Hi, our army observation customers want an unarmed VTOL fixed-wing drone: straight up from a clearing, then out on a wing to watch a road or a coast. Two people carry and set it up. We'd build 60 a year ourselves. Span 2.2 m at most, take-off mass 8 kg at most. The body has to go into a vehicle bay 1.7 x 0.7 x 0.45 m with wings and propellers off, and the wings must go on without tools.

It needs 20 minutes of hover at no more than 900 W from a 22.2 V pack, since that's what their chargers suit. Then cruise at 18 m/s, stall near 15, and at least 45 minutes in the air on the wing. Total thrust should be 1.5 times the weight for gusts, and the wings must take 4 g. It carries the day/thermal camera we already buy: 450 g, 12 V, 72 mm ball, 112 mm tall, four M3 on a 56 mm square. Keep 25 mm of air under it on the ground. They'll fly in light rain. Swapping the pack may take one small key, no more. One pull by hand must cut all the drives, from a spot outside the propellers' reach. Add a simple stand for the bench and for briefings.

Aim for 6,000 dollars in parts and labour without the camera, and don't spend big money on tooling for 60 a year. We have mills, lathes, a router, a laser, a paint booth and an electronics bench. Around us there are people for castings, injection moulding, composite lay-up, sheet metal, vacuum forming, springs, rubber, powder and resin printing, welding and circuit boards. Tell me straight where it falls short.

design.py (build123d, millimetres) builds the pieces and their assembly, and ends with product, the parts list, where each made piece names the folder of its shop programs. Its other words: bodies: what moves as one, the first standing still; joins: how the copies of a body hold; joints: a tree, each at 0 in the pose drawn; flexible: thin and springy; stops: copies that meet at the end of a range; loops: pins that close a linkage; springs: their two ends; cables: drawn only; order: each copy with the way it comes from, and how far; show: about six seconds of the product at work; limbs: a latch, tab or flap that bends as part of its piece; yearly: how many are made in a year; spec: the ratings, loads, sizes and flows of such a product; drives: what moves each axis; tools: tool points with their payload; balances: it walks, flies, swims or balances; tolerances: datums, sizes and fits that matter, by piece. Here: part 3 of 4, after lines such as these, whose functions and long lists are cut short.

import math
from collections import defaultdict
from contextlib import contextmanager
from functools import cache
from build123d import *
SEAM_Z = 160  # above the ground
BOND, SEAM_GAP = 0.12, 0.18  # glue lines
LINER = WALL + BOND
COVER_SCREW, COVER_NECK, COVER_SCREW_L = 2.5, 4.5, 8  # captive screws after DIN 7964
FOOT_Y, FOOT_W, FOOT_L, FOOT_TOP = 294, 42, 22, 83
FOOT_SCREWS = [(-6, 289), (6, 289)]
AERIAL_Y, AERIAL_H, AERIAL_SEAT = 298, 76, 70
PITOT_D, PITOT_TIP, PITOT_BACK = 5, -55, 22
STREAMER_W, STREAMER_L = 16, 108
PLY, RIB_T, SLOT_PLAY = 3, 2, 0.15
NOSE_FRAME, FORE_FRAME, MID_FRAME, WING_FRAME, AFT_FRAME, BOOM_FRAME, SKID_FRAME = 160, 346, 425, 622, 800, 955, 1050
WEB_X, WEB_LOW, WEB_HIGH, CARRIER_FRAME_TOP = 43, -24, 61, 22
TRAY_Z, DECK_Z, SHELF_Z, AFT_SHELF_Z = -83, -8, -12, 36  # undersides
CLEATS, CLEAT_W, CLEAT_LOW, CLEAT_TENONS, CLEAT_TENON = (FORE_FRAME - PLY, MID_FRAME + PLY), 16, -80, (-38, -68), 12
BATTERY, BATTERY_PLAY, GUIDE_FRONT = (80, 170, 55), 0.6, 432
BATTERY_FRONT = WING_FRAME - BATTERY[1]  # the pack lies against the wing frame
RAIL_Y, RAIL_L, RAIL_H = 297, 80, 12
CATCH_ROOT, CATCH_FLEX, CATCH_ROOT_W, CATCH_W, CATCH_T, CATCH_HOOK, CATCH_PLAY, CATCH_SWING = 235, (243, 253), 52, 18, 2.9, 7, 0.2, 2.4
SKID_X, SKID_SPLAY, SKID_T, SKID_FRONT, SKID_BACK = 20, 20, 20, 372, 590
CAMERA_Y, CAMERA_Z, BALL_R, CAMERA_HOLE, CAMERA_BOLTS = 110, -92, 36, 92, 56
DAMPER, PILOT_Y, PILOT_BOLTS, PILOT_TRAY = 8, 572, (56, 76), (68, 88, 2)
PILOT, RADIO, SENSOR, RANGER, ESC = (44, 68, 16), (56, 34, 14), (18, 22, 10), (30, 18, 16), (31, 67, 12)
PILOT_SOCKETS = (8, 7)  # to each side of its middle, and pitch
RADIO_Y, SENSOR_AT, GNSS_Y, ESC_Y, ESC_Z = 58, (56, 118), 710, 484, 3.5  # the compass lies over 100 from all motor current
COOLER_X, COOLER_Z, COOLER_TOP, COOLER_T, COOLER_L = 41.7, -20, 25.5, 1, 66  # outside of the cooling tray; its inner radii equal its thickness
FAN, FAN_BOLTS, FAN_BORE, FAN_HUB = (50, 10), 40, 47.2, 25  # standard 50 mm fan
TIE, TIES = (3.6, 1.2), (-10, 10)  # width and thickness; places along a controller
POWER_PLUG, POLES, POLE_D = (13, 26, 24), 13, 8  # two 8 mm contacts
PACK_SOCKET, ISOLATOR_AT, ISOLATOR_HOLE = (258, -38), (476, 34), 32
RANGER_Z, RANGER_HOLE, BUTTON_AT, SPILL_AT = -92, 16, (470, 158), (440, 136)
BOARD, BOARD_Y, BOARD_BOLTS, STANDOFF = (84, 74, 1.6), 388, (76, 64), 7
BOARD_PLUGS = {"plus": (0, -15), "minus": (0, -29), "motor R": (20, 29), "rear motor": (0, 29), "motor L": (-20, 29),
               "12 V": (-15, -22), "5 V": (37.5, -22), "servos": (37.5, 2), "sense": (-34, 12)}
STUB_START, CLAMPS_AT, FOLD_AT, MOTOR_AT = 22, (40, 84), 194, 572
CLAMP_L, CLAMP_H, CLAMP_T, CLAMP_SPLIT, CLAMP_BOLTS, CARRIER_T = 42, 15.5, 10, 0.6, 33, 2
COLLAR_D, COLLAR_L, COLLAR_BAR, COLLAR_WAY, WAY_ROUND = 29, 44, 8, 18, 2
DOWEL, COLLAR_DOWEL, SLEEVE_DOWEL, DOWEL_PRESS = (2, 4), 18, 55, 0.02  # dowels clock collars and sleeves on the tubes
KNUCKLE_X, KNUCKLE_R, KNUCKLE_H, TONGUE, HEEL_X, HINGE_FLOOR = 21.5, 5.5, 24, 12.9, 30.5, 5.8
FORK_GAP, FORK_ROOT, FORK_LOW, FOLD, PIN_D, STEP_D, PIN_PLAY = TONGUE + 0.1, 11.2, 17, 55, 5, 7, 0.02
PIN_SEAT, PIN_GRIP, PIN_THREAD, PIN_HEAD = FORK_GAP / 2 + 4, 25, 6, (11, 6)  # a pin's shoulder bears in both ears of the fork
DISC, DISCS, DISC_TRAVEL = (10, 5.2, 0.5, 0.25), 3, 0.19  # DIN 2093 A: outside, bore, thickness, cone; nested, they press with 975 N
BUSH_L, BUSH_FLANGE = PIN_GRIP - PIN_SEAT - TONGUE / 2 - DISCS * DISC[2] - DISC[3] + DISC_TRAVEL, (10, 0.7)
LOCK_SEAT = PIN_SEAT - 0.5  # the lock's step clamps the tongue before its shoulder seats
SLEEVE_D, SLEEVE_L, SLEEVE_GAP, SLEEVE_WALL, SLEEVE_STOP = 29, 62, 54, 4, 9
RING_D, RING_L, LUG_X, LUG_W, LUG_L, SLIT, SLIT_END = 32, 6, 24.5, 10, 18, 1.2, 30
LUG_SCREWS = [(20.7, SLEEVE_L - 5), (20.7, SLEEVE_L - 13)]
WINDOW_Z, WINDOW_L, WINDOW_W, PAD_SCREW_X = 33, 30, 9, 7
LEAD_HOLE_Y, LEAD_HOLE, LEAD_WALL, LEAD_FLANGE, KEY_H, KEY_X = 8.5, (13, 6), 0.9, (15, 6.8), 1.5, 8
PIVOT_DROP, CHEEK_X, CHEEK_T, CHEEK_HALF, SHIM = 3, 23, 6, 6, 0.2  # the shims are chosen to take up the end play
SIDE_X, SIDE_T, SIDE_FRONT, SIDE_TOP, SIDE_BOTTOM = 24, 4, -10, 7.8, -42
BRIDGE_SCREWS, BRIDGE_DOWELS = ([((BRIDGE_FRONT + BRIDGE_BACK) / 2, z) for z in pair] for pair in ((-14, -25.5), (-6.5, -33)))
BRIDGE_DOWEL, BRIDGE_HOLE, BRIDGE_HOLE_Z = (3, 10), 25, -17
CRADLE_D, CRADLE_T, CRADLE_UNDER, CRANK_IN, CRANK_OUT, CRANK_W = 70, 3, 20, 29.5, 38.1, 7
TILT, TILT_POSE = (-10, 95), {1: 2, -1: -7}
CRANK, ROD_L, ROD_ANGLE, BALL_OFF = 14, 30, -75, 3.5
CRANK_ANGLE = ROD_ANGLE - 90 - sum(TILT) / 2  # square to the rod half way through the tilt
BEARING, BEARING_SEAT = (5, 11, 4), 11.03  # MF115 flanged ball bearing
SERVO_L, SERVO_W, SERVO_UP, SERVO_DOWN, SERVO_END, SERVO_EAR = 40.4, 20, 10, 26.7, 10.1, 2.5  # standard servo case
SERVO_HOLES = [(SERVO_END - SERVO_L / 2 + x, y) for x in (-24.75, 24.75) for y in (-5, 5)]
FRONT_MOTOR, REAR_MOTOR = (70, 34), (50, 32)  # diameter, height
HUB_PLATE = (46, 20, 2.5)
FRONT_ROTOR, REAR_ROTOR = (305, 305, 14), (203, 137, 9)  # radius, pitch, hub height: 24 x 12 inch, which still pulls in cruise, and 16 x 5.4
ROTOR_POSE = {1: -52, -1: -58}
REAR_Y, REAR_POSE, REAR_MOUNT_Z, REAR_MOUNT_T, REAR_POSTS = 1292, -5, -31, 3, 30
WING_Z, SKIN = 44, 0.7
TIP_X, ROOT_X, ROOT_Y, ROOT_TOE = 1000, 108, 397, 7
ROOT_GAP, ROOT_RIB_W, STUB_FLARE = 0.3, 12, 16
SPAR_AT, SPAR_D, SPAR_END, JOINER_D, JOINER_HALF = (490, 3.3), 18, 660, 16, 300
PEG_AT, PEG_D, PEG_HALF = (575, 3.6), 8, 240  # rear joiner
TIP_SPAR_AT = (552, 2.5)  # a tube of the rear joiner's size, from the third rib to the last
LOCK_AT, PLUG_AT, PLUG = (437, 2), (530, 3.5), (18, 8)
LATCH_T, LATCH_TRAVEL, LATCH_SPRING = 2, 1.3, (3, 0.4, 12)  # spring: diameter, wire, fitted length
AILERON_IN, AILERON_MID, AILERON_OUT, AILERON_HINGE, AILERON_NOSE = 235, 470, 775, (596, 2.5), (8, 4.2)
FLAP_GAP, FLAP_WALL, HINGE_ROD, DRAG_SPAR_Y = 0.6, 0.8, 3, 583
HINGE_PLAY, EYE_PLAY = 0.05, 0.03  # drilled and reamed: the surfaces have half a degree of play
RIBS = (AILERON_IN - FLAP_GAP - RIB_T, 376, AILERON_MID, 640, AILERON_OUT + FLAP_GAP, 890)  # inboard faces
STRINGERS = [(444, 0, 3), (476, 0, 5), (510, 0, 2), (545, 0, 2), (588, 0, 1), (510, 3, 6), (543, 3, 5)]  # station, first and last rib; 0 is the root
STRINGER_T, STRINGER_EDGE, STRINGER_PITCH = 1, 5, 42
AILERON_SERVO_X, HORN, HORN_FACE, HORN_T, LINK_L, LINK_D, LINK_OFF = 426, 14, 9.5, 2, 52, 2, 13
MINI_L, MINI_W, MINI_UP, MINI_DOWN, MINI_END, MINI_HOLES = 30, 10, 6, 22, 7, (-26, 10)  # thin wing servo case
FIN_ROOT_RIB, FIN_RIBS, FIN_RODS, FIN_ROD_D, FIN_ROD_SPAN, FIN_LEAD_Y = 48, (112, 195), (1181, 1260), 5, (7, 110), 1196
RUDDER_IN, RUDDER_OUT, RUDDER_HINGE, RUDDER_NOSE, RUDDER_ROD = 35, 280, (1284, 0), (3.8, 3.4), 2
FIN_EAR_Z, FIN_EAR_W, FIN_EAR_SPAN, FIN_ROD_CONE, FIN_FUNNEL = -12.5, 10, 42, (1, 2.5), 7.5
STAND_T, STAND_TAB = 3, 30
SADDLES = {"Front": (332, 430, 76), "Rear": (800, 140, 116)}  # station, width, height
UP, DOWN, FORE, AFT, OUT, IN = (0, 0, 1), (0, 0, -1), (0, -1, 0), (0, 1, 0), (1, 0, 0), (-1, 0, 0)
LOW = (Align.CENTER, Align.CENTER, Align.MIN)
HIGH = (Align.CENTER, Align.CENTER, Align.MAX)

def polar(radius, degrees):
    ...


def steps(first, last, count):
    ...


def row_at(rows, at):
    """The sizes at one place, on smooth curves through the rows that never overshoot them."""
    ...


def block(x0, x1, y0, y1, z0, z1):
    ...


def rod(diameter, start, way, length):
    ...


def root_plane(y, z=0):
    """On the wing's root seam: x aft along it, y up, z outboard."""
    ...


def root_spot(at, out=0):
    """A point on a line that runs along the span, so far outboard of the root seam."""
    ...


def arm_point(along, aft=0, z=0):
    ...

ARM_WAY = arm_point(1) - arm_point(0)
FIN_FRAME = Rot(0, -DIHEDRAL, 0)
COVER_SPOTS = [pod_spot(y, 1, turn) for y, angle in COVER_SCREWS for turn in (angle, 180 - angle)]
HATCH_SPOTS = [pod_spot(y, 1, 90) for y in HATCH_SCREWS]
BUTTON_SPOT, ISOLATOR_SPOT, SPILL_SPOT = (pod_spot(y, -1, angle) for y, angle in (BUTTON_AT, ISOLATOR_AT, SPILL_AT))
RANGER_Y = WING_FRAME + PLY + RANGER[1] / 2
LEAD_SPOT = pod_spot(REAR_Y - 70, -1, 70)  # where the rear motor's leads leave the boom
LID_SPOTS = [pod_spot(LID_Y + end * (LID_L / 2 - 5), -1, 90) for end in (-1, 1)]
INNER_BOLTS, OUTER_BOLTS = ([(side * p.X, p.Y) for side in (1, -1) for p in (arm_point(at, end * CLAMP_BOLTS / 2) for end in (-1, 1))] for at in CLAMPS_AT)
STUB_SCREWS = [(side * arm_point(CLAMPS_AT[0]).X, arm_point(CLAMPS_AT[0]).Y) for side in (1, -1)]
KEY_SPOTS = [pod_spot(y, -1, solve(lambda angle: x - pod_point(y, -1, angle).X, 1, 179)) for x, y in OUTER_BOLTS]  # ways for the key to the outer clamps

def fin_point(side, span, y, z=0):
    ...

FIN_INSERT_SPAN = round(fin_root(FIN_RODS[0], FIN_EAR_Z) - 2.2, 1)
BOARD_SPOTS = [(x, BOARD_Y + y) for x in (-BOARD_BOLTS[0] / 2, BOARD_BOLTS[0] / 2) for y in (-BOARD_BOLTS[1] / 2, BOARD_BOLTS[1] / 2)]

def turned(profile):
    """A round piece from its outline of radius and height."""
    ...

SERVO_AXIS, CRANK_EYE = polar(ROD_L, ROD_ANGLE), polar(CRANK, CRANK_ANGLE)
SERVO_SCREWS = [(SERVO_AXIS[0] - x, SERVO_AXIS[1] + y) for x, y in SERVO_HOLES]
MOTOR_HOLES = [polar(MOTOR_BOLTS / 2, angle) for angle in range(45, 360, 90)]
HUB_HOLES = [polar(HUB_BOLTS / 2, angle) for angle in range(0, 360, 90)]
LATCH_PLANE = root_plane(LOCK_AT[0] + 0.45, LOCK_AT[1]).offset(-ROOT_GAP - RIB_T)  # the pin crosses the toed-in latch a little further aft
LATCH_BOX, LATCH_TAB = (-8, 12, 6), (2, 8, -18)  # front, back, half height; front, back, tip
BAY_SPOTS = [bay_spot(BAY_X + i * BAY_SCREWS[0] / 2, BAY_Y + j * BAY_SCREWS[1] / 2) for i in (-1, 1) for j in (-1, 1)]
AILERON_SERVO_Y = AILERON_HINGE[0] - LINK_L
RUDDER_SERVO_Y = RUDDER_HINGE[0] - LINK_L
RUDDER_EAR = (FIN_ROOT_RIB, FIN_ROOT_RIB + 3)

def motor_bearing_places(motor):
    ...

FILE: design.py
def servo_case(length, width, up, down, end, ear, holes, hole):
    """Its output stands on the z axis, and its ears lie on z = 0."""
    middle, span = end - length / 2, max(x for x, _ in holes) - min(x for x, _ in holes)
    with BuildPart() as case:
        with Locations((middle, 0, -down)):
            Box(length, width, up + down, align=LOW)
        fillet(case.edges().filter_by(Axis.Z), 1)
        with BuildSketch():
            with Locations((middle, 0)):
                RectangleRounded(span + 5, width - 2 * (len(holes) == 2), 1.5)
            with Locations(*holes):
                Circle(hole / 2, mode=Mode.SUBTRACT)
        extrude(amount=ear)
        Cylinder(0.32 * width + 0.6, up + 1, align=LOW)
        with Locations((0, 0, up + 1)):
            Hole(0.1 * width + 1.05, 4)
    return case.part


def servo_horn(width, up, face, thick, reach, eye):
    """The output shaft with its horn along x."""
    with BuildPart() as horn:
        with Locations((0, 0, up - 2.9)):
            Cylinder(0.1 * width + 1, face - up + 2.9, align=LOW)
        with BuildSketch(Plane.XY.offset(face - thick)):
            Circle(0.15 * width + 1.8)
            with Locations((reach / 2, 0)):
                SlotCenterToCenter(reach, eye + 3)
            with Locations((reach, 0)):
                Circle(eye / 2, mode=Mode.SUBTRACT)
        extrude(amount=thick)
    return horn.part


TILT_SERVO_X = SERVO_EAR - SIDE_X
TILT_HORN_FACE = CRANK_OUT + TILT_SERVO_X


@cache
def make_tilt_servo():
    return servo_case(SERVO_L, SERVO_W, SERVO_UP, SERVO_DOWN, SERVO_END, SERVO_EAR, SERVO_HOLES, 3.4)


@cache
def make_tilt_horn():
    return servo_horn(SERVO_W, SERVO_UP, TILT_HORN_FACE, 4, CRANK, 3)


@cache
def make_wing_servo():
    return servo_case(MINI_L, MINI_W, MINI_UP, MINI_DOWN, MINI_END, 1.5, [(x, 0) for x in MINI_HOLES], 2.4)


@cache
def make_wing_servo_horn():
    return servo_horn(MINI_W, MINI_UP, HORN_FACE, HORN_T, HORN, LINK_D + EYE_PLAY)


@cache
def make_rod_ball():
    with BuildPart() as ball:
        with Locations((0, 0, BALL_OFF)):
            Sphere(3.2)
        Cylinder(2.3, 2, align=LOW)
        Cylinder(5, 6, align=LOW, mode=Mode.INTERSECT)
        Hole(1.5)
    return ball.part


@cache
def make_tilt_rod():
    """A turnbuckle with a ball socket at each end."""
    with BuildPart() as link:
        with Locations((0, 0, BALL_OFF), (ROD_L, 0, BALL_OFF)):
            Cylinder(4.6, 3.6)
        add([rod(d, (start, 0, BALL_OFF), OUT, length) for d, start, length in ((3, 3, ROD_L - 6), (4.8, 4, 8), (4.8, ROD_L - 12, 8))])
        with Locations((0, 0, BALL_OFF), (ROD_L, 0, BALL_OFF)):
            Sphere(3.23, mode=Mode.SUBTRACT)
    return link.part


@cache
def make_case(size, radius=3):
    """The housing of a bought module, standing on z = 0."""
    with BuildPart() as case:
        with BuildSketch():
            RectangleRounded(*size[:2], radius)
        extrude(amount=size[2])
        chamfer(case.edges().group_by(Axis.Z)[-1], 1)
    return case.part


@cache
def make_controller():
    with BuildPart() as esc:
        add(make_case(ESC, 2))
        with Locations((0, 0, ESC[2])):
            with GridLocations(3.5, 0, 7, 1):
                Box(2, ESC[1] - 16, 3, align=HIGH, mode=Mode.SUBTRACT)  # cooling fins
    return esc.part


@cache
def make_autopilot():
    with BuildPart() as pilot:
        add(make_case(PILOT))
        with Locations((0, 0, PILOT[2])):
            with GridLocations(2 * PILOT_SOCKETS[0], PILOT_SOCKETS[1], 2, 9):
                Box(11, 4, 3, align=HIGH, mode=Mode.SUBTRACT)  # keyed sockets
    return pilot.part


@cache
def make_gnss():
    return turned([(0, 0), (25, 0), (25, 9), (21, 13), (0, 14)])


@cache
def make_fan_frame():
    side, deep = FAN
    with BuildPart() as fan:
        with BuildSketch():
            RectangleRounded(side, side, 4)
            Circle(FAN_BORE / 2, mode=Mode.SUBTRACT)
            with GridLocations(FAN_BOLTS, FAN_BOLTS, 2, 2):
                Circle(2.15, mode=Mode.SUBTRACT)
        extrude(amount=deep)
        with BuildSketch():
            Circle(FAN_HUB / 2)
            with PolarLocations(FAN_BORE / 4 + 0.2, 3, start_angle=-90):
                Rectangle(FAN_BORE / 2, 3.8)
        extrude(amount=2)
        add(rod(3, (0, 0, 2), UP, 6))
    return fan.part


@cache
def make_fan_rotor():
    low, high, tip = 2.4, FAN[1] - 0.5, FAN_BORE / 2 - 0.7
    with BuildPart() as rotor:
        with Locations((0, 0, (low + high) / 2)):
            with PolarLocations(tip - 6, 7):
                Box(14, 10, 0.9, rotation=(35, 0, 0))
        add(rod(2 * tip, (0, 0, low), UP, high - low), mode=Mode.INTERSECT)
        add(rod(FAN_HUB, (0, 0, low), UP, high - low))
        add(rod(3.06, (0, 0, low), UP, 5.7), mode=Mode.SUBTRACT)
    return rotor.part


@cache
def make_cable_tie():
    """Closed round a controller and the sheet under it."""
    wide, thick = TIE
    with BuildPart() as tie:
        with BuildSketch(Plane.XZ):
            with Locations((0, (ESC[2] - COOLER_T) / 2)):
                RectangleRounded(ESC[0] + 2 * thick, ESC[2] + COOLER_T + 2 * thick, thick)
                Rectangle(ESC[0], ESC[2] + COOLER_T, mode=Mode.SUBTRACT)
        extrude(amount=wide / 2, both=True)
        with Locations((-10, 0, ESC[2])):
            Box(6.4, 6.2, 4.6, align=LOW)
    return tie.part


@cache
def make_power_connector(kind):
    """A socket, a plug, or a plug with its poles bridged and an eye to pull it by; they mate along z."""
    w, h, deep = POWER_PLUG
    with BuildPart() as half:
        with BuildSketch():
            RectangleRounded(w, h, 2)
        extrude(amount=-deep if kind == "socket" else 14)
        add([rod(POLE_D, (0, y, 0), DOWN, 14) for y in (-POLES / 2, POLES / 2)], mode=Mode.SUBTRACT if kind == "socket" else Mode.ADD)
        if kind == "loop":
            with BuildSketch(Plane.YZ):
                with Locations((0, 20)):
                    Circle(h / 2 - 1)
                    Circle(h / 2 - 5, mode=Mode.SUBTRACT)
            extrude(amount=2, both=True)
    return half.part


@cache
def make_grommet(hole, bore):
    """A blind one has no bore, but a skin."""
    r = hole / 2
    inside = [(bore / 2, -3.5), (bore / 2, 2)] if bore else [(r - 1.5, -3.5), (r - 1.5, 1.2), (0, 1.2), (0, 2)]
    return turned([(r + 1, 2), (r + 2, 0), (r, 0), (r, -1.5), (r + 2, -1.5), (r + 1, -3.5), *inside])


@cache
def make_damper():
    r = DAMPER / 2
    return turned([(1.5, 0), (r, 0), (r, 1.5), (r - 0.6, r), (r, DAMPER - 1.5), (r, DAMPER), (1.5, DAMPER), (1.5, r + 0.3), (0, r + 0.3), (0, r - 0.3), (1.5, r - 0.3)])


CAMERA_TOP = DECK_Z - DAMPER - CAMERA_Z  # above the ball's centre


@cache
def make_camera_base():
    with BuildPart() as base:
        with BuildSketch(Plane.XY.offset(CAMERA_TOP)):
            RectangleRounded(CAMERA_BOLTS + 10, CAMERA_BOLTS + 10, 5)
            with GridLocations(CAMERA_BOLTS, CAMERA_BOLTS, 2, 2):
                Circle(1.6, mode=Mode.SUBTRACT)
        extrude(amount=-3)
        add([rod(48, (0, 0, BALL_R + 10), UP, CAMERA_TOP - BALL_R - 11)])
        add(rod(12.1, (0, 0, BALL_R + 10), UP, 10), mode=Mode.SUBTRACT)
    return base.part


@cache
def make_camera_yoke():
    with BuildPart() as yoke:
        with BuildSketch(Plane.YZ):
            with Locations((0, 18)):
                SlotCenterToCenter(36, 26, rotation=90)
        extrude(amount=BALL_R + 3, both=True)
        add([block(-BALL_R + 4.8, BALL_R - 4.8, -20, 20, -20, BALL_R + 2), block(-50, 50, -20, 20, BALL_R + 9.8, 80)], mode=Mode.SUBTRACT)
        add(rod(12, (0, 0, BALL_R + 9), UP, 10))
        add(rod(10.1, (-BALL_R, 0, 0), OUT, 2 * BALL_R), mode=Mode.SUBTRACT)
    return yoke.part


CAMERA_WINDOWS = [(-10, 24), (14, 16)]  # daylight and thermal: place across, diameter

@cache
def make_camera_ball():
    with BuildPart() as ball:
        Sphere(BALL_R)
        add(block(5 - BALL_R, BALL_R - 5, -26, 40, -40, 40), mode=Mode.INTERSECT)
        add(rod(10, (0.5 - BALL_R, 0, 0), OUT, 2 * BALL_R - 1))
        add([rod(d, (x, -27, 0), AFT, 4) for x, d in CAMERA_WINDOWS], mode=Mode.SUBTRACT)
    return ball.part


@cache
def make_aerial():
    h = AERIAL_H
    return turned([(0, -19), (3, -19), (3, 0), (4.2, 0), (4.2, 6), (3.6, 9), (3, h - 2), (1.8, h), (0, h)])


@cache
def make_pitot():
    return turned([(0.75, 0), (1.6, 0), (PITOT_D / 2, 2), (PITOT_D / 2, PITOT_BACK - PITOT_TIP), (0.75, PITOT_BACK - PITOT_TIP)])


@cache
def make_pitot_cover():
    return turned([(0, -3), (2.5, -3), (4, -1), (4, 3), (3.2, 5), (3.2, 16), (PITOT_D / 2 - 0.1, 16), (PITOT_D / 2 - 0.1, 0), (0, 0)])


@cache
def make_streamer():
    hang = [(0, 0, 0.25, 70), (0.2, -2, 0.7, 72), (0.45, -3, 0.9, 70), (0.7, -2.5, 1, 72), (0.87, 0, 1, 55), (1, 4, 1, 10)]  # share of the length, sway, share of the width, twist

    def section(share):
        sway, wide, twist = row_at(hang, share)
        return Pos(sway, 0, -share * STREAMER_L) * Rot(0, 0, twist) * Wire.make_rect(wide * STREAMER_W, 0.6)

    with BuildPart() as ribbon:
        add(Solid.make_loft([section(share) for share in steps(0, 1, 12)]))
    return ribbon.part


@cache
def make_button():
    return turned([(0, -12), (4, -12), (4, 0), (5.5, 0), (5.5, 1.2), (3, 1.5), (3, 3), (0, 3)])


@cache
def make_root_connector(male):
    """Three poles; it mates along z."""
    with BuildPart() as half:
        Box(*PLUG, 10, align=LOW if male else HIGH)
        with GridLocations(4, 0, 3, 1):
            Cylinder(0.75 if male else 0.8, 6, align=HIGH, mode=Mode.ADD if male else Mode.SUBTRACT)
    return half.part


# ======== Putting it together
# Screws in tapped metal go in with thread lock; the others have lock nuts or wave washers, or cut their thread in nylon.

PLACES, BODIES, ORDER = defaultdict(list), defaultdict(list, frame=[]), [[]]
JOINS, JOINTS, LOOPS, STOPS, SPRINGS, DRIVES = [], [], [], [], [], []
SIDES = {1: "R", -1: "L"}
HULL = Pos(0, 0, SEAM_Z)
WING_FRAME_AT, FIN_AT = HULL * Pos(0, 0, WING_Z), HULL * FIN_FRAME
HEAD_AT = HULL * Pos(arm_point(MOTOR_AT, z=-PIVOT_DROP))
ARM_AFT = arm_point(0, 1) - arm_point(0)


def facing(origin, z_dir, x_dir=None):
    return Location(Plane(origin, x_dir=x_dir, z_dir=z_dir))


def hand(side, vector):
    x, y, z = Vector(vector)
    return [round(side * x, 4), round(y, 4), round(z, 4)]


def point(at, *local, side=1):
    return hand(side, (at * Pos(*(local or (0, 0, 0)))).position)


def sided(side, at, across="y", thickness=0):
    """The place that answers to one on the right; the piece is mirrored across the named axis of its own."""
    if side > 0:
        return at
    plane = Plane(at)
    origin, x, z = (Vector(hand(-1, v)) for v in (plane.origin, plane.x_dir, plane.z_dir))
    return facing(origin, -z if across == "z" else z, -x if across == "x" else x) * Pos(0, 0, -thickness)


def copy(piece, at, on="frame"):
    PLACES[piece].append(at)
    BODIES[on].append(f"{piece}-{len(PLACES[piece])}")
    return BODIES[on][-1]


def put(copies, way, travel):
    ORDER[-1].append({"put": copies, "from": hand(1, way), "travel": travel})


def fit(piece, *places, on="frame", way=None, travel=40, glue=(), press=()):
    """Copies of one piece go in, along their own axis unless a way is given; the first is returned."""
    copies = [copy(piece, at, on) for at in places]
    put(copies, way or Plane(places[0]).z_dir, travel)
    JOINS.extend([one, other, how] for how, others in (("glue", glue), ("press", press)) for one in copies for other in others)
    return copies[0]


@contextmanager
def built_aside(name, way, travel):
    ORDER.append([])
    yield
    inside = ORDER.pop()
    ORDER[-1].append({"group": name, "steps": inside})
    put(["@" + name], way, travel)


def joint(name, on, at, axis, kind="hinge", **more):
    """A joint that moves the body of its own name."""
    JOINTS.append({"name": name, "type": kind, "on": on, "moves": name, "at": at, "axis": hand(1, axis), **more})


def drive(name, fixed, moving, rated, peak, speed):
    DRIVES.append({"joint": name, "by": [fixed, moving], "rated": rated, "peak": peak, "speed": speed})


def across_at(y, thickness=PLY):
    return Location(Plane.XZ.offset(-y - thickness))


def along_at(x):
    return Location(Plane.YZ.offset(x))


def arm_at(along, aft=0, z=0):
    """On the arm: z outward along the tube, y up."""
    return HULL * facing(arm_point(along, aft, z), ARM_WAY, ARM_AFT)


def grid(at, size, z):
    return [at * Pos(i * size[0] / 2, j * size[1] / 2, z) for i in (-1, 1) for j in (-1, 1)]


def fit_dampers(at, size, below):
    """Four dampers, screwed to a plate of that thickness under them."""
    fit("Damper", *grid(at, size, 0))
    fit("Button screw M3x6", *(place * Rot(180, 0, 0) for place in grid(at, size, -below)), travel=12)


def fit_motor(kind, motor, at, on, name, turn):
    parts = [copy(f"{kind} motor base", at, on), copy(f"{kind} motor stator", at, on), copy(f"{kind} motor bell", at * Rot(0, 0, turn), name)]
    parts += [copy(f"{kind} motor bearing", at * Pos(0, 0, z), on) for z in motor_bearing_places(motor)]
    put(parts, Plane(at).z_dir, 50)
    joint(name, on, point(at, 0, 0, motor[1] / 2), UP if kind == "Rear" else Plane(at).z_dir)
    return parts[1], parts[2]


def build_carrier():
    """The two arm stubs, gripped by split clamps between two plates; a screw through each inner clamp clocks its stub and stops it.

    The inner bolts are turned through the hatch and the outer ones through the belly; all run in captive nuts.
    """
    low, high = -CLAMP_H - CARRIER_T, CLAMP_H + CARRIER_T
    spots = [(side, along) for side in SIDES for along in CLAMPS_AT]
    plates = [fit("Carrier plate", HULL * Pos(0, 0, low))]
    fit("Clinch nut M3", *(HULL * facing((x, y, low), DOWN) for x, y in INNER_BOLTS), press=plates)
    fit("Tube clamp", *(sided(side, arm_at(along) * Rot(0, 0, 180), "x") for side, along in spots), way=UP)
    fit("Arm stub", *(sided(side, arm_at(STUB_START), "x") for side in SIDES), way=UP)
    fit("Tube clamp", *(sided(side, arm_at(along), "x") for side, along in spots), way=UP)
    with built_aside("top plate", UP, 30):
        plates.append(fit("Carrier plate", HULL * Pos(0, 0, CLAMP_H)))
        fit("Clinch nut M3", *(HULL * Pos(x, y, high) for x, y in OUTER_BOLTS + STUB_SCREWS), press=plates[1:])
        fit("Standoff", *(HULL * Pos(x, y, high) for x, y in BOARD_SPOTS))
        fit("Button screw M3x5", *(HULL * facing((x, y, CLAMP_H), DOWN) for x, y in BOARD_SPOTS))
    fit("Button screw M3x8", *(HULL * Pos(x, y, high + 1.5) for x, y in STUB_SCREWS))
    for bolts, z, way in ((INNER_BOLTS, high, UP), (OUTER_BOLTS, low, DOWN)):
        seats = [HULL * facing((x, y, z), way) for x, y in bolts]
        fit("Washer M3", *seats)
        fit("Cap screw M3x40", *(seat * Pos(0, 0, 0.5) for seat in seats), travel=50)
    return [fit("Fore frame", HULL * across_at(FORE_FRAME), way=FORE, glue=plates), fit("Mid frame", HULL * across_at(MID_FRAME), way=AFT, glue=plates)]


PILOT_AT = HULL * Pos(0, PILOT_Y, SHELF_Z + PLY + DAMPER + PILOT_TRAY[2])
BOARD_AT = HULL * Pos(0, BOARD_Y, CLAMP_H + CARRIER_T + STANDOFF)
CAMERA_AT = HULL * Pos(0, CAMERA_Y, CAMERA_Z)
TRAY_AT, COOLER_AT = HULL * Pos(0, 0, TRAY_Z + PLY), HULL * Pos(0, ESC_Y)
PACK_SOCKET_AT = HULL * facing((WEB_X + PLY + POWER_PLUG[0] / 2, *PACK_SOCKET), FORE, OUT)


def build_cooler(web):
    """Two ties hold each controller on a film of heat paste against the tray, and the fan blows down between them."""
    tray = fit("Cooling tray", COOLER_AT, glue=[web])
    for at in [*(sided(side, COOLER_AT * facing((COOLER_X - COOLER_T, 0, ESC_Z), IN, UP)) for side in SIDES), COOLER_AT * Pos(0, 0, COOLER_Z + COOLER_T)]:
        controller = fit("Motor controller", at, way=FORE, travel=80)
        ties = [copy("Cable tie", at * Pos(0, y)) for y in TIES]
        ORDER[-1].append({"put": ties, "in_place": "tied"})
        JOINS.extend([tie, held, "tie"] for tie in ties for held in (controller, tray))
    fan_at = COOLER_AT * Pos(0, 0, COOLER_TOP - COOLER_T - FAN[1])
    put([copy("Fan frame", fan_at), copy("Fan rotor", fan_at, "fan")], FORE, 70)
    fit("Cap screw M3x16", *grid(COOLER_AT, (FAN_BOLTS, FAN_BOLTS), COOLER_TOP))
    fit("Lock nut M3", *(place * Rot(180, 0, 0) for place in grid(fan_at, (FAN_BOLTS, FAN_BOLTS), 0)), travel=8)
    joint("fan", "frame", point(fan_at, 0, 0, FAN[1] / 2), UP)
    return tray


def build_box():
    """The plywood box that carries battery, controllers and autopilot."""
    webs = [fit("Web", HULL * along_at(-WEB_X - PLY))]
    floors = [fit("Battery tray", HULL * Pos(0, 0, TRAY_Z), way=OUT, glue=webs)]
    fit("Battery retainer", TRAY_AT, way=DOWN, glue=floors)
    with built_aside("controllers", OUT, 40):
        floors.append(build_cooler(webs[0]))
    with built_aside("autopilot", OUT, 40):
        floors.append(fit("Pilot shelf", HULL * Pos(0, 0, SHELF_Z), glue=webs))
        fit_dampers(HULL * Pos(0, PILOT_Y, SHELF_Z + PLY), PILOT_BOLTS, PLY)
        tray = fit("Pilot tray", PILOT_AT * Pos(0, 0, -PILOT_TRAY[2]))
        fit("Button screw M3x5", *grid(PILOT_AT, PILOT_BOLTS, 0))
        fit("Autopilot", PILOT_AT, glue=[tray])
    webs.append(fit("Web", HULL * along_at(WEB_X), glue=floors))
    for side, web in zip(SIDES, webs[::-1]):
        guide_at = HULL * Pos(WEB_X, (GUIDE_FRONT + WING_FRAME) / 2, TRAY_Z + PLY + BATTERY[2] + BATTERY_PLAY)
        fit("Battery guide", sided(side, guide_at), way=FORE, travel=200, glue=[web])
        fit("Battery rail", sided(side, HULL * facing((WEB_X, RAIL_Y, WEB_LOW - RAIL_H / 2), IN, AFT)), travel=10, glue=[web])
    fit("Power socket", PACK_SOCKET_AT, way=OUT, glue=webs[1:])
    frames = [fit("Nose frame", HULL * across_at(NOSE_FRAME), way=FORE, glue=webs), fit("Wing frame", HULL * across_at(WING_FRAME), way=AFT, glue=webs)]
    shelf = fit("Aft shelf", HULL * Pos(0, 0, AFT_SHELF_Z), way=AFT, glue=frames[1:])
    frames.append(fit("Aft frame", HULL * across_at(AFT_FRAME), way=AFT, glue=[shelf]))
    fit("Satellite receiver", HULL * Pos(0, GNSS_Y, AFT_SHELF_Z + PLY), glue=[shelf])
    fit("Rangefinder", HULL * Pos(0, RANGER_Y, RANGER_Z), way=AFT, glue=frames[1:2])
    return webs, frames


def build_camera():
    deck_top = HULL * Pos(0, 0, DECK_Z + PLY)
    unit = [copy("Camera base", CAMERA_AT), copy("Camera yoke", CAMERA_AT, "camera pan"), copy("Camera ball", CAMERA_AT, "camera tilt")]
    put(unit, UP, 100)
    fit_dampers(CAMERA_AT * Pos(0, 0, CAMERA_TOP), (CAMERA_BOLTS, CAMERA_BOLTS), 3)
    deck = fit("Camera deck", HULL * Pos(0, 0, DECK_Z))
    fit("Button screw M3x6", *grid(deck_top * Pos(0, CAMERA_Y), (CAMERA_BOLTS, CAMERA_BOLTS), 0))
    fit("Radio", deck_top * Pos(0, RADIO_Y), glue=[deck])
    fit("Airspeed sensor", deck_top * Pos(*SENSOR_AT), glue=[deck])
    joint("camera pan", "frame", point(CAMERA_AT, 0, 0, BALL_R + 14), UP, range=[-170, 170])
    joint("camera tilt", "camera pan", point(CAMERA_AT), OUT, range=[-20, 90])
    drive("camera pan", unit[0], unit[1], 0.04, 0.1, 120)
    drive("camera tilt", unit[1], unit[2], 0.04, 0.1, 120)
    return deck


def fit_inserts(spots, piece):
    for spot in spots:
        fit("Insert M2", HULL * Location(spot.offset(-LINER - 0.2)), travel=10, press=[piece])


def fit_captive_inserts(spots, piece):
    for spot in spots:
        fit("Insert M2.5", HULL * Location(spot.offset(-COVER_NECK - 4)) * Rot(180, 0, 0), travel=8, press=[piece])


def fin_screw_at(side, span):
    return sided(side, FIN_AT * facing((span, FIN_RODS[0], FIN_EAR_Z), OUT))


def build_fuselage():
    lower = fit("Lower shell", HULL)
    fit("Arming button", HULL * Location(BUTTON_SPOT))
    fit("Button nut", HULL * Location(BUTTON_SPOT.offset(-LINER)) * Rot(180, 0, 0), travel=20)
    for piece, spot in (("Grommet", LEAD_SPOT), *(("Blind grommet", spot) for spot in KEY_SPOTS)):
        fit(piece, HULL * Location(spot.offset(0.1)), travel=10)
    with built_aside("isolator", -ISOLATOR_SPOT.z_dir, 20):
        fit("Power socket", HULL * Location(ISOLATOR_SPOT), glue=[fit("Isolator holder", HULL, glue=[lower])])
    with built_aside("belly sill", UP, 100):
        fit_inserts(LID_SPOTS, fit("Belly sill", HULL, glue=[lower]))
    with built_aside("equipment box", UP, 130):
        webs, frames = build_box()
    with built_aside("arm carrier", UP, 140):
        carrier = build_carrier()
    JOINS.extend([frame_, web, "glue"] for frame_ in carrier for web in webs)
    for y, frame_ in zip(CLEATS, carrier):
        for side, web in zip(SIDES, webs[::-1]):
            cleat = copy("Cleat", sided(side, HULL * across_at(y), "z", PLY))
            ORDER[-1].append({"put": [cleat], "path": [[side * (PLY + 1), 0, 0], [0, 0, 150]]})
            JOINS.extend([cleat, other, "glue"] for other in (frame_, web))
    frames += [fit(piece, HULL * across_at(y), way=UP, travel=60) for piece, y in (("Boom frame", BOOM_FRAME), ("Skid frame", SKID_FRAME))]
    strips = [fit(f"Seam strip {s}", HULL, way=UP, travel=100) for s in SIDES.values()]
    with built_aside("tail block", UP, 60):
        tail = fit("Tail block", HULL)
        fit("Insert M3", *(HULL * facing((0, REAR_Y + y, REAR_MOUNT_Z), DOWN) for y in (-REAR_POSTS, REAR_POSTS)), press=[tail])
        for side in SIDES:
            fit("Insert M3", fin_screw_at(side, FIN_INSERT_SPAN), press=[tail])
    with built_aside("nose", UP, 80):
        nose = fit("Nose cone", HULL)
        fit_captive_inserts(COVER_SPOTS[:2], nose)
        fit("Pitot tube", HULL * facing((0, PITOT_TIP, 0), AFT), way=FORE, glue=[nose])
    with built_aside("camera", UP, 150):
        deck = build_camera()
    for s in SIDES.values():
        fit(f"Rim strip {s}", HULL, way=UP, travel=100, glue=[lower])
    JOINS.extend([lower, inner, "glue"] for inner in (*webs, *frames, *carrier, *strips, tail, nose, deck))
    JOINS.append([deck, frames[0], "glue"])
    fit("Power board", BOARD_AT)
    fit("Button screw M3x5", *grid(BOARD_AT, BOARD_BOLTS, BOARD[2]))
    with built_aside("back", UP, 100):
        upper = fit("Upper shell", HULL)
        with built_aside("sill", DOWN, 100):
            sill = fit("Sill", HULL, glue=[upper])
            fit_inserts(HATCH_SPOTS, sill)
            fit_captive_inserts(COVER_SPOTS[2:], sill)
            fit("Insert M2", *(HULL * facing((x, y, AERIAL_SEAT), DOWN) for x, y in FOOT_SCREWS), press=[sill])
        fit("Aerial foot", HULL)
        fit("Pan screw M2x14", *(HULL * Pos(x, y, FOOT_TOP) for x, y in FOOT_SCREWS))
        fit("Aerial", HULL * Pos(0, AERIAL_Y, FOOT_TOP))
        fit("Aerial nut", HULL * facing((0, AERIAL_Y, AERIAL_SEAT), DOWN))
    JOINS.extend([upper, inner, "glue"] for inner in (lower, *frames[1:], *carrier, *strips, tail))
    for side in SIDES:
        fit("Skid", sided(side, HULL * Rot(0, -SKID_SPLAY, 0) * along_at(SKID_X - SKID_T / 2), "z", SKID_T), way=DOWN, glue=[lower])
    fit("Nose pad", HULL * along_at(0), way=DOWN, glue=[lower, fit("Nose pad", HULL * along_at(-SKID_T), way=DOWN, glue=[lower])])
    fit("Tail skid", HULL, way=DOWN, glue=[lower])
    for piece, (y, z), half in (("Main joiner", SPAR_AT, JOINER_HALF), ("Rear joiner", PEG_AT, PEG_HALF)):
        fit(piece, WING_FRAME_AT * facing((-half, y, z), OUT), travel=half + 100, glue=webs)


def build_stub(side):
    """A wing stub with its latch and its socket."""
    s, on_latch = SIDES[side], WING_FRAME_AT * Location(LATCH_PLANE)
    outward, aft = hand(side, LATCH_PLANE.z_dir), hand(side, LATCH_PLANE.x_dir)
    back, length = LATCH_BOX[1], LATCH_SPRING[2]
    with built_aside(f"stub {s}", hand(side, OUT), JOINER_HALF):
        stub = fit(f"Wing stub {s}", WING_FRAME_AT, glue=["Upper shell-1"])
        fit("Root socket", sided(side, WING_FRAME_AT * facing(root_spot(PLUG_AT), OUT, AFT)), glue=[stub])
        latch = fit("Wing latch", sided(side, on_latch * Pos(0, 0, -LATCH_T - BOND), "z", LATCH_T), on=f"latch {s}", way=outward)
        spring = fit("Latch spring", sided(side, on_latch * facing((back, 0, -1.7), OUT)), way=outward)
        fit("Root plate", sided(side, WING_FRAME_AT * Location(root_plane(ROOT_Y).offset(-ROOT_GAP - RIB_T)), "z", RIB_T), way=outward, glue=[stub])
    joint(f"latch {s}", "frame", point(on_latch, 0, 0, -LATCH_T / 2, side=side), aft, "slide", range=[0, LATCH_TRAVEL])
    STOPS.extend({"joint": f"latch {s}", "at": at, "between": [latch, stub]} for at in (0, LATCH_TRAVEL))
    SPRINGS.append({"copy": spring, "from": ["frame", point(on_latch, back + length, 0, -1.7, side=side)], "to": [f"latch {s}", point(on_latch, back, 0, -1.7, side=side)]})
    return latch


def fit_wing_servo(side, at, on, surface):
    """At has z along the output and x aft; the horn stands up from the surface."""
    horn_at = at * Rot(0, 0, 90 if Plane(at).y_dir.Z > 0 else -90)
    unit = [copy("Wing servo", sided(side, at), on), copy("Wing servo horn", sided(side, horn_at), f"{surface} horn")]
    return unit, horn_at


def fit_pushrod(side, servo_at, horn_at, on, surface, unit, axis):
    """Horn, pushrod and control surface make a parallelogram."""
    rod_at = facing((horn_at * Pos(HORN, 0, LINK_OFF)).position, Plane(servo_at).z_dir, AFT)
    eye = HORN_FACE - HORN_T / 2 - LINK_OFF
    link = fit("Pushrod", sided(side, rod_at), on=f"{surface} rod", travel=11)
    fit("Rod keeper", *(sided(side, rod_at * facing((x, 0, eye - HORN_T / 2 - 0.2), DOWN)) for x in (0, LINK_L)), on=f"{surface} rod", travel=5, glue=[link])
    joint(f"{surface} horn", on, point(servo_at, 0, 0, MINI_UP - 1, side=side), axis)
    joint(f"{surface} rod", surface, point(rod_at, LINK_L, 0, eye, side=side), axis)
    LOOPS.append({"between": [f"{surface} rod", f"{surface} horn"], "at": point(rod_at, 0, 0, eye, side=side), "axis": hand(1, axis)})
    drive(surface, *unit, 0.2, 0.6, 400)


AILERON_SERVO_AT = WING_FRAME_AT * facing((AILERON_SERVO_X, AILERON_SERVO_Y, AILERON_HINGE[1]), OUT, AFT)
RUDDER_SERVO_AT = FIN_AT * facing((FIN_ROOT_RIB, RUDDER_SERVO_Y, 0), IN, AFT)


def build_wing(side, latch):
    s, here, outward = SIDES[side], WING_FRAME_AT, hand(side, OUT)
    wing, aileron = f"wing {s}", f"aileron {s}"

    def rib(number, way, travel, glue=()):
        return fit(f"Rib {number}", sided(side, here * along_at(RIBS[number - 1]), "z", RIB_T), on=wing, way=way, travel=travel, glue=glue)

    def web_at(y):
        return sided(side, here * across_at(y, STRINGER_T), "z", STRINGER_T)

    spar = fit("Spar", sided(side, here * facing(root_spot(SPAR_AT, 4), OUT)), on=wing)
    ribs = [rib(number, outward, SPAR_END - RIBS[number - 1] + 10) for number in (1, 2, 3, 4)]
    drag = fit("Drag spar", web_at(DRAG_SPAR_Y), on=wing, way=AFT, glue=ribs)
    ribs.append(rib(5, outward, 20, [drag]))
    fit("Tip spar", sided(side, here * facing((RIBS[2] - 1, *TIP_SPAR_AT), OUT)), on=wing, travel=RIBS[4] - RIBS[2] + 10, glue=ribs[2:3])
    inner = fit(f"Inner aileron {s}", here, on=aileron, way=AFT)
    outer = fit(f"Outer aileron {s}", here, on=aileron, way=AFT, glue=[inner])
    fit("Aileron hinge rod", sided(side, here * facing((RIBS[0] - 1, *AILERON_HINGE), OUT)), on=aileron, travel=600, glue=[inner, outer])
    ribs.append(rib(6, outward, 20))
    with built_aside(f"root rib {s}", hand(side, IN), 30):
        root = fit(f"Root rib {s}", here, on=wing, glue=[spar])
        fit("Guide tube", sided(side, here * facing(root_spot(PEG_AT, 4), OUT)), on=wing, glue=[root])
        pin = fit("Wing pin", sided(side, here * facing(root_spot(LOCK_AT, 1), IN)), on=wing, glue=[root])
        fit("Root plug", sided(side, here * facing(root_spot(PLUG_AT), OUT, AFT)), on=wing, way=hand(side, IN), glue=[root])
    stringers = [fit(f"Stringer {number}", web_at(y), on=wing, way=UP, glue=ribs[max(first - 1, 0):last]) for number, (y, first, last) in enumerate(STRINGERS, 1)]
    lower = fit(f"Lower skin {s}", here, on=wing, way=DOWN, glue=[*ribs, *stringers, root, drag])
    strips = [fit(f"Nose strip {number} {s}", here, on=wing, way=UP, glue=[lower]) for number in (1, 2, 3)]
    with built_aside(f"aileron servo {s}", UP, 40):
        tray = fit(f"Servo frame {s}", here, on=wing, glue=[lower])
        unit, horn_at = fit_wing_servo(side, AILERON_SERVO_AT, wing, aileron)
        put(unit, UP, 30)
        fit("Servo screw", *(sided(side, AILERON_SERVO_AT * Pos(x, 0, 1.5)) for x in MINI_HOLES), on=wing, travel=10)
    fit_pushrod(side, AILERON_SERVO_AT, horn_at, wing, aileron, unit, OUT)
    fit(f"Upper skin {s}", here, on=wing, way=UP, glue=[*ribs, *stringers, *strips, root, drag, tray, lower])
    fit(f"Servo hatch {s}", here, on=wing, way=UP)
    for spot in BAY_SPOTS:
        fit("Tapping screw", sided(side, here * Location(spot.offset(0.3))), on=wing)
    joint(wing, "frame", point(here, JOINER_HALF / 2, *SPAR_AT, side=side), outward, "slide", range=[0, JOINER_HALF - 90], comes_out=True,
          after={f"latch {s}": LATCH_TRAVEL}, holds_by=[pin, latch])
    joint(aileron, wing, point(here, AILERON_MID + RIB_T / 2, *AILERON_HINGE, side=side), OUT, range=[-28, 22])


def build_fin(side):
    s, here = SIDES[side], sided(side, FIN_AT, "x")
    rudder, inward, axis = f"ruddervator {s}", fin_point(side, -1, 0), fin_point(side, side, 0)
    with built_aside(f"fin {s}", -inward, 60):
        fin = fit(f"Fin {s}", here)
        unit, horn_at = fit_wing_servo(side, RUDDER_SERVO_AT, "frame", rudder)
        put(unit, inward, 50)
        fit("Servo screw", *(sided(side, RUDDER_SERVO_AT * Pos(x, 0, 1.5)) for x in MINI_HOLES))
        surface = fit(f"Ruddervator {s}", here, on=rudder, way=AFT)
        fit("Ruddervator hinge rod", sided(side, FIN_AT * facing((RUDDER_IN, *RUDDER_HINGE), OUT)), on=rudder, way=inward, travel=270, glue=[surface])
        fit_pushrod(side, RUDDER_SERVO_AT, horn_at, "frame", rudder, unit, axis)
        fit("Fin rod", *(sided(side, FIN_AT * facing((FIN_ROD_SPAN[0], y, 0), OUT)) for y in FIN_RODS), way=inward, travel=110, glue=[fin])
    fit("Button screw M3x12", fin_screw_at(side, FIN_EAR_SPAN))
    joint(rudder, "frame", point(FIN_AT, sum(RUDDER_EAR) / 2, *RUDDER_HINGE, side=side), axis, range=[-20, 28])


SLEEVE_AT = arm_at(MOTOR_AT - SLEEVE_GAP) * Rot(0, 180, 0)
TILT_SERVO_AT = HEAD_AT * facing((TILT_SERVO_X, *SERVO_AXIS), IN, FORE)


def motor_at(side):
    return HEAD_AT * Rot(TILT_POSE[side], 0, 0) * Pos(0, 0, CRADLE_UNDER + CRADLE_T)


def build_head(side):
    s, pose = SIDES[side], TILT_POSE[side]
    arm, tilt, horn, link = f"arm {s}", f"tilt {s}", f"tilt horn {s}", f"tilt rod {s}"
    cradle_at, crank = HEAD_AT * Rot(pose, 0, 0), polar(CRANK, CRANK_ANGLE + pose)

    def at(place, across="y"):
        return sided(side, place, across)

    def fit_side_plate(out):
        plate_ = fit("Side plate", sided(side, HEAD_AT * along_at(out * (SIDE_X + SIDE_T / 2) - SIDE_T / 2), "z", SIDE_T), on=arm)
        seat = at(HEAD_AT * facing((out * (SIDE_X + SIDE_T + 0.8 - BEARING[2]), 0, 0), (out, 0, 0)))
        rings = [copy("Bearing outer ring", seat, arm), copy("Bearing inner ring", seat, tilt)]
        put(rings, Plane(seat).z_dir, 10)
        JOINS.append([rings[0], plate_, "glue"])  # retaining compound

    def screw_side_plate(out):
        dowels = (at(HEAD_AT * facing((out * (SIDE_X + SIDE_T - BRIDGE_DOWEL[1]), y, z), (out, 0, 0))) for y, z in BRIDGE_DOWELS)
        fit("Dowel 3x10", *dowels, on=arm, travel=12, press=[bridge])
        fit("Cap screw M3x10", *(at(HEAD_AT * facing((out * (SIDE_X + SIDE_T), y, z), (out, 0, 0))) for y, z in BRIDGE_SCREWS), on=arm, travel=12)

    bridge = fit(f"Bridge {s}", at(HEAD_AT, "x"), on=arm)
    with built_aside(f"servo plate {s}", DOWN, 60):
        fit_side_plate(-1)
        unit = [copy("Tilt servo", at(TILT_SERVO_AT), arm), copy("Tilt horn", at(HEAD_AT * facing((TILT_SERVO_X, *SERVO_AXIS), IN, (0, *crank))), horn)]
        put(unit[:1], hand(side, OUT), 40)
        fit("Button screw M3x6", *(at(HEAD_AT * facing((TILT_SERVO_X, y, z), OUT)) for y, z in SERVO_SCREWS), on=arm)
        put(unit[1:], hand(side, IN), 15)
    screw_side_plate(-1)
    with built_aside(f"outer plate {s}", hand(side, OUT), 20):
        fit_side_plate(1)
    screw_side_plate(1)
    with built_aside(f"cradle {s}", UP, 60):
        fit("Cradle", at(cradle_at, "x"), on=tilt)
        motor = fit_motor("Front", FRONT_MOTOR, at(motor_at(side)), tilt, f"rotor {s}", side * ROTOR_POSE[side])
        fit("Cap screw M3x6", *(at(cradle_at * facing((x, y, CRADLE_UNDER), DOWN)) for x, y in MOTOR_HOLES), on=tilt)
    for out in (1, -1):
        fit("Pivot shim", at(HEAD_AT * facing((out * (CHEEK_X + 6 - SHIM), 0, 0), (out, 0, 0))), on=tilt, travel=14)
        fit("Pivot screw", at(HEAD_AT * facing((out * CHEEK_X, 0, 0), (out, 0, 0))), on=tilt, travel=14)
    eyes = [HEAD_AT * facing((-CRANK_OUT, crank[0] + y, crank[1] + z), IN, (0, *SERVO_AXIS)) for y, z in ((0, 0), SERVO_AXIS)]
    put([copy("Tilt rod", at(eyes[0]), link), copy("Rod ball", at(eyes[0]), tilt), copy("Rod ball", at(eyes[1]), horn)], hand(side, IN), 10)
    for eye, on in zip(eyes, (tilt, horn)):
        fit("Button screw M3x10", at(eye * Pos(0, 0, 6)), on=on, travel=12)
    with built_aside(f"sleeve {s}", hand(side, -ARM_WAY), 20):
        sleeve = fit("Tilt sleeve", at(SLEEVE_AT), on=arm)
        fit("Lead bush", *(at(SLEEVE_AT * Pos(0, y)) for y in (-LEAD_HOLE_Y, LEAD_HOLE_Y)), on=arm, way=hand(side, ARM_WAY), travel=10, glue=[sleeve])
    fit("Cap screw M4x12", *(at(SLEEVE_AT * Pos(x, 0, SLEEVE_WALL)) for x in (-PAD_SCREW_X, PAD_SCREW_X)), on=arm, travel=80)
    joint(tilt, arm, point(HEAD_AT, side=side), OUT, range=[limit - pose for limit in TILT])
    joint(horn, arm, point(TILT_SERVO_AT, 0, 0, SERVO_UP - 1, side=side), OUT)
    joint(link, tilt, point(eyes[0], 0, 0, BALL_OFF, side=side), OUT)
    LOOPS.append({"between": [link, horn], "at": point(eyes[1], 0, 0, BALL_OFF, side=side), "axis": list(OUT)})
    drive(tilt, *unit, 1.8, 5.4, 300)  # the rotor's moment in transition is 1 N m steady and 2.8 at its peaks
    drive(f"rotor {s}", *motor, 1.0, 1.5, 4200 * 6)  # 25 A and 38 A; hover takes 0.8 N m
    return sleeve


LOCK_TURNS = 360 * math.ceil((PIN_THREAD + LOCK_SEAT + FORK_GAP / 2) / 0.7)


def build_arm(side):
    s = SIDES[side]
    arm, lock, outward = f"arm {s}", f"arm lock {s}", hand(side, ARM_WAY)

    def fit_dowel(along, on, holder):
        fit("Dowel 2x4", sided(side, HULL * Pos(arm_point(along, z=COLLAR_D / 2 - DOWEL[1]))), on=on, travel=10, press=[holder])

    inner = fit("Hinge half", sided(side, arm_at(FOLD_AT) * Rot(0, 180, 0), "x"), way=outward, travel=50, glue=[f"Arm stub-{1 + (side < 0)}"])
    fit_dowel(FOLD_AT - COLLAR_DOWEL, "frame", inner)
    with built_aside(f"outer arm {s}", outward, 30):
        with built_aside(f"head {s}", UP, 10):
            sleeve = build_head(side)
        pipe = fit("Arm tube", sided(side, arm_at(FOLD_AT + COLLAR_BAR), "x"), on=arm, way=hand(side, -ARM_WAY), travel=SLEEVE_L)
        fit_dowel(MOTOR_AT - SLEEVE_GAP - SLEEVE_DOWEL, arm, sleeve)
        JOINS.append([sleeve, pipe, "clamp"])
        for piece, way in (("Cap screw M3x16", 1), ("Lock nut M3", -1)):
            fit(piece, *(sided(side, SLEEVE_AT * facing((x, way * LUG_W / 2, z), (0, way, 0), UP)) for x, z in LUG_SCREWS), on=arm)
        outer = fit("Hinge half", sided(side, arm_at(FOLD_AT), "x"), on=arm, way=hand(side, -ARM_WAY), travel=50, glue=[pipe])
        fit_dowel(FOLD_AT + COLLAR_DOWEL, arm, outer)
    front, rear = (sided(side, HULL * Pos(arm_point(FOLD_AT, aft))) for aft in (-KNUCKLE_X, KNUCKLE_X))
    front_fork, rear_fork = ("frame", arm)[::side]  # each pin screws into the half that has the fork on its side
    bush = fit("Friction bush", front * Pos(0, 0, TONGUE / 2), on=front_fork)
    for k in range(DISCS):
        fit("Disc spring", front * Pos(0, 0, TONGUE / 2 + BUSH_L + k * DISC[2]), on=front_fork)
    fit("Hinge pin", front * Pos(0, 0, -PIN_SEAT), on=front_fork)
    fit("Wave washer", rear * Pos(0, 0, KNUCKLE_H / 2), on=lock)  # keeps the lock from shaking loose
    fit("Arm lock", rear * Pos(0, 0, -LOCK_SEAT), on=lock)
    joint(arm, "frame", point(front), (0, 0, -side), range=[0, FOLD], after={lock: LOCK_TURNS}, holds_by=[bush, outer if side > 0 else inner])
    joint(lock, rear_fork, point(rear, 0, 0, -PIN_SEAT), UP, "screw", pitch=0.7, range=[0, LOCK_TURNS], comes_out=True)
    STOPS.append({"joint": arm, "at": FOLD, "between": [inner, outer]})


REAR_MOTOR_AT = HULL * facing((0, REAR_Y, REAR_MOUNT_Z - REAR_MOUNT_T), DOWN, OUT)


def build_rear_motor():
    mount_at = HULL * Pos(0, REAR_Y, REAR_MOUNT_Z - REAR_MOUNT_T)
    with built_aside("rear motor", DOWN, 30):
        fit("Rear mount", mount_at)
        motor = fit_motor("Rear", REAR_MOTOR, REAR_MOTOR_AT, "frame", "rear rotor", -REAR_POSE)
        fit("Countersunk screw M3x6", *(mount_at * Pos(x, y, REAR_MOUNT_T) for x, y in MOTOR_HOLES))
    fit("Button screw M3x8", *(REAR_MOTOR_AT * Pos(0, y) for y in (-REAR_POSTS, REAR_POSTS)))
    drive("rear rotor", *motor, 0.58, 0.78, 8600 * 6)  # 30 A and 41 A; hover takes 0.43 N m at 6,300 rpm, and 40 N takes 0.78 at 8,500

def close_up():
    """Battery and covers; the rotors go on after them, and the isolator's plug last."""
    pack_at, stroke = TRAY_AT * Pos(0, WING_FRAME - BATTERY[1] / 2), BATTERY_FRONT - NOSE_FRAME - PLY
    pack = copy("Battery", pack_at, "battery")
    ORDER[-1].append({"put": [pack], "path": [[0, 2 - stroke, 0], [0, 0, 80], [0, -80, 0], [0, 0, 120]]})
    joint("battery", "frame", point(pack_at), FORE, "slide", range=[0, stroke], after={"battery catch": CATCH_SWING}, holds_by=["Battery retainer-1", pack],
          lifts_off=True)  # drawn forward out of its guides, it only rests on the tray, and is lifted out under the dome
    STOPS.extend({"joint": "battery", "at": at, "between": [pack, end]} for at, end in ((0, "Wing frame-1"), (stroke, "Nose frame-1")))
    fit("Pack plug", PACK_SOCKET_AT, travel=20, press=["Power socket-2"])
    fit("Belly lid", HULL, way=DOWN)
    with built_aside("hatch", UP, 40):
        fit("Vent duct", HULL, way=DOWN, glue=[fit("Hatch", HULL)])
    fit("Dome cover", HULL, travel=110)
    for spot in COVER_SPOTS[:2] + [spot.offset(0.06) for spot in COVER_SPOTS[2:]]:  # the cover is a little thicker at its rim
        fit("Captive screw", HULL * Location(spot))
    for spot in HATCH_SPOTS + LID_SPOTS:
        fit("Pan screw M2x5", HULL * Location(spot))
    for side, s in SIDES.items():
        on, hub, thick = f"rotor {s}", sided(side, motor_at(side) * Pos(0, 0, FRONT_MOTOR[1]) * Rot(0, 0, ROTOR_POSE[side])), HUB_PLATE[2]
        fit("Hub plate", hub, on=on)
        fit(f"Front rotor {s}", hub * Pos(0, 0, thick), on=on)
        fit("Hub plate", hub * Pos(0, 0, thick + FRONT_ROTOR[2]), on=on)
        fit("Cap screw M3x25", *(hub * Pos(x, y, 2 * thick + FRONT_ROTOR[2]) for x, y in HUB_HOLES), on=on)
    hub = REAR_MOTOR_AT * Pos(0, 0, REAR_MOTOR[1] + REAR_ROTOR[2]) * Rot(0, 0, -REAR_POSE)
    fit("Rear rotor", hub * Rot(180, 0, 0), on="rear rotor", way=DOWN)
    fit("Hub plate", hub, on="rear rotor")
    fit("Cap screw M3x16", *(hub * Pos(x, y, HUB_PLATE[2]) for x, y in HUB_HOLES), on="rear rotor")
    fit("Isolator plug", HULL * Location(ISOLATOR_SPOT), travel=20, press=["Power socket-1"])
    cover = [copy("Pitot cover", HULL * facing((0, PITOT_TIP, 0), AFT)), copy("Streamer", HULL * Pos(0, PITOT_TIP + 10, -3.2))]
    put(cover, FORE, 30)
    JOINS.append([cover[0], "Pitot tube-1", "press"])
    for (which, (y, _, _)), foot in zip(SADDLES.items(), ("Stand foot", "Rear foot")):
        with built_aside(f"{which} stand", DOWN, 60):
            saddle = fit(f"{which} saddle", across_at(y - STAND_T / 2, STAND_T), way=UP, glue=[fit(foot, Pos(0, y))])
        JOINS.append(["Lower shell-1", saddle, "rests"])


build_fuselage()
build_rear_motor()
for side_ in SIDES:
    build_fin(side_)
    build_arm(side_)
    latch_ = build_stub(side_)
    with built_aside(f"wing {SIDES[side_]}", hand(side_, OUT), JOINER_HALF):
        build_wing(side_, latch_)
    ORDER[0][-1]["aside"] = {latch_: hand(side_, LATCH_PLANE.x_dir * LATCH_TRAVEL)}
close_up()


# ======== Harness
# Battery, 22.2 V, 41 A in hover and 125 A for seconds, with a 175 A main fuse inside: 8 AWG leads to the pack's socket (110 A, 300 A for seconds), on through the isolator,
#   and soldered into the power board ahead of its shunt. The isolator's plug, behind the right arm, cuts all drives with one pull and no tool.
# Motor rail, 22.2 V: XT60 to each controller (limited to 40 A in front, 42 A at the rear), and three 14 AWG phases on to its motor.
# Tilt rails, 7.4 V, 8 A each: the regulator in each front controller feeds that side's tilt servo, which stalls at 6 A.
# Servo rail, 7.4 V, 5 A, fused: to the autopilot's sockets, which feed two aileron and two tail servos that stall at 1.2 A each.
# Logic rail, 5 V, 3 A, fused: autopilot, which feeds satellite receiver (CAN), rangefinder and airspeed sensor.
# Payload rail, 12 V, 2.5 A, fused: the controllers' fan, 0.1 A, and the radio, which feeds the camera and takes its video.
# The arming button and the radio's stop command cut the autopilot's three throttle signals; the controllers then brake.
# Whatever goes to the nose runs outside the webs and under the camera deck, which leaves the battery's way free.

CABLES = []
RED, BLACK, WHITE = "red rubber", "black rubber", "white rubber"
POWER, SIGNAL, LEAD, PHASES = [RED, BLACK], [WHITE, BLACK], [RED, BLACK, WHITE], [BLACK] * 3
MAIN_D, MOTOR_D = 6.5, 3.5
ESC_X, ESC_FRONT, ESC_BACK = COOLER_X - COOLER_T - ESC[2] / 2, ESC_Y - ESC[1] / 2, ESC_Y + ESC[1] / 2
REAR_ESC_Z = COOLER_Z + COOLER_T + ESC[2] / 2


def lay(d, finishes, *route, side=1, flat=()):
    """A bundle with one core of each finish; None leaves a core out. Places count from the seam, on the frame or as (body, place).

    At the places listed as flat the cores lie level, side by side.
    """
    stops = [("frame", stop) if len(stop) == 3 else stop for stop in map(tuple, route)]
    spots = [Vector(hand(side, place)) + Vector(0, 0, SEAM_Z) for _, place in stops]
    legs = [b - a for a, b in zip(spots, spots[1:])]
    ways = [(a / a.length ** 2 + b / b.length ** 2).normalized() for a, b in zip(legs, legs[1:])]
    first, last = (leg * 2 * leg.dot(way) / leg.length ** 2 - way for leg, way in ((legs[0], ways[0]), (legs[-1], ways[-1])))
    cores, up, count = [[] for _ in finishes], Vector(side, 0, 0.3), len(finishes)
    for (body, _), given, spot, way in zip(stops, route, spots, [first, *ways, last]):
        up = (up - way * up.dot(way)).normalized()
        shifts = [up * a + way.cross(up) * b for a, b in (polar(d / 2 / math.sin(math.pi / count) * (count > 1), 360 * k / count) for k in range(count))]
        if any(given is place for place in flat):
            level = way.cross(Vector(UP)).normalized()
            ranks = sorted(range(count), key=lambda k: shifts[k].dot(level))
            shifts = [level * d * (ranks.index(k) - (count - 1) / 2) for k in range(count)]
        for through, shift in zip(cores, shifts):
            through.append([body, hand(1, spot + shift), hand(1, way)])
    CABLES.extend({"d": d, "finish": finish, "through": through} for finish, through in zip(finishes, cores) if finish)


def socket(number, lean):
    """The way up out of one of the autopilot's sockets, leaning forward (-1), aft (1) or outward (0)."""
    y, z = PILOT_Y + PILOT_SOCKETS[1] * (number - 4), SHELF_Z + PLY + DAMPER + PILOT_TRAY[2] + PILOT[2]
    return [(PILOT_SOCKETS[0], y, z - 3), (PILOT_SOCKETS[0], y, z + 2), (PILOT_SOCKETS[0] + 8 * (lean == 0), y + 8 * lean, z + 10)]


def outlet(name, pole=0, high=18):
    """The way up out of a plug or pad on the power board."""
    x, y, z = BOARD_PLUGS[name][0] + pole, BOARD_Y + BOARD_PLUGS[name][1], CLAMP_H + CARRIER_T + STANDOFF + BOARD[2]
    return [(x, y, z), (x, y, z + high)]


def arch(name, pole, aside):
    """Up out of a motor plug, aft over the mid frame, and down."""
    foot, (x, y, z), radius = *outlet(name, pole, 16), 11.5
    return [foot, *((x + aside * angle / 180, y + radius - polar(radius, angle)[0], z + polar(radius, angle)[1]) for angle in steps(0, 180, 4))]


def across(*places):
    return [(-x, y, z) for x, y, z in places]


def channel(x, z):
    """Forward outside a web, through the windows in both carrier frames and in the nose frame."""
    return [(x, MID_FRAME + 10, z), (x, MID_FRAME - 10, z), (x, FORE_FRAME - 8, z), (x, 250, z), (x, NOSE_FRAME + 12, z), (x, NOSE_FRAME - 8, z)]
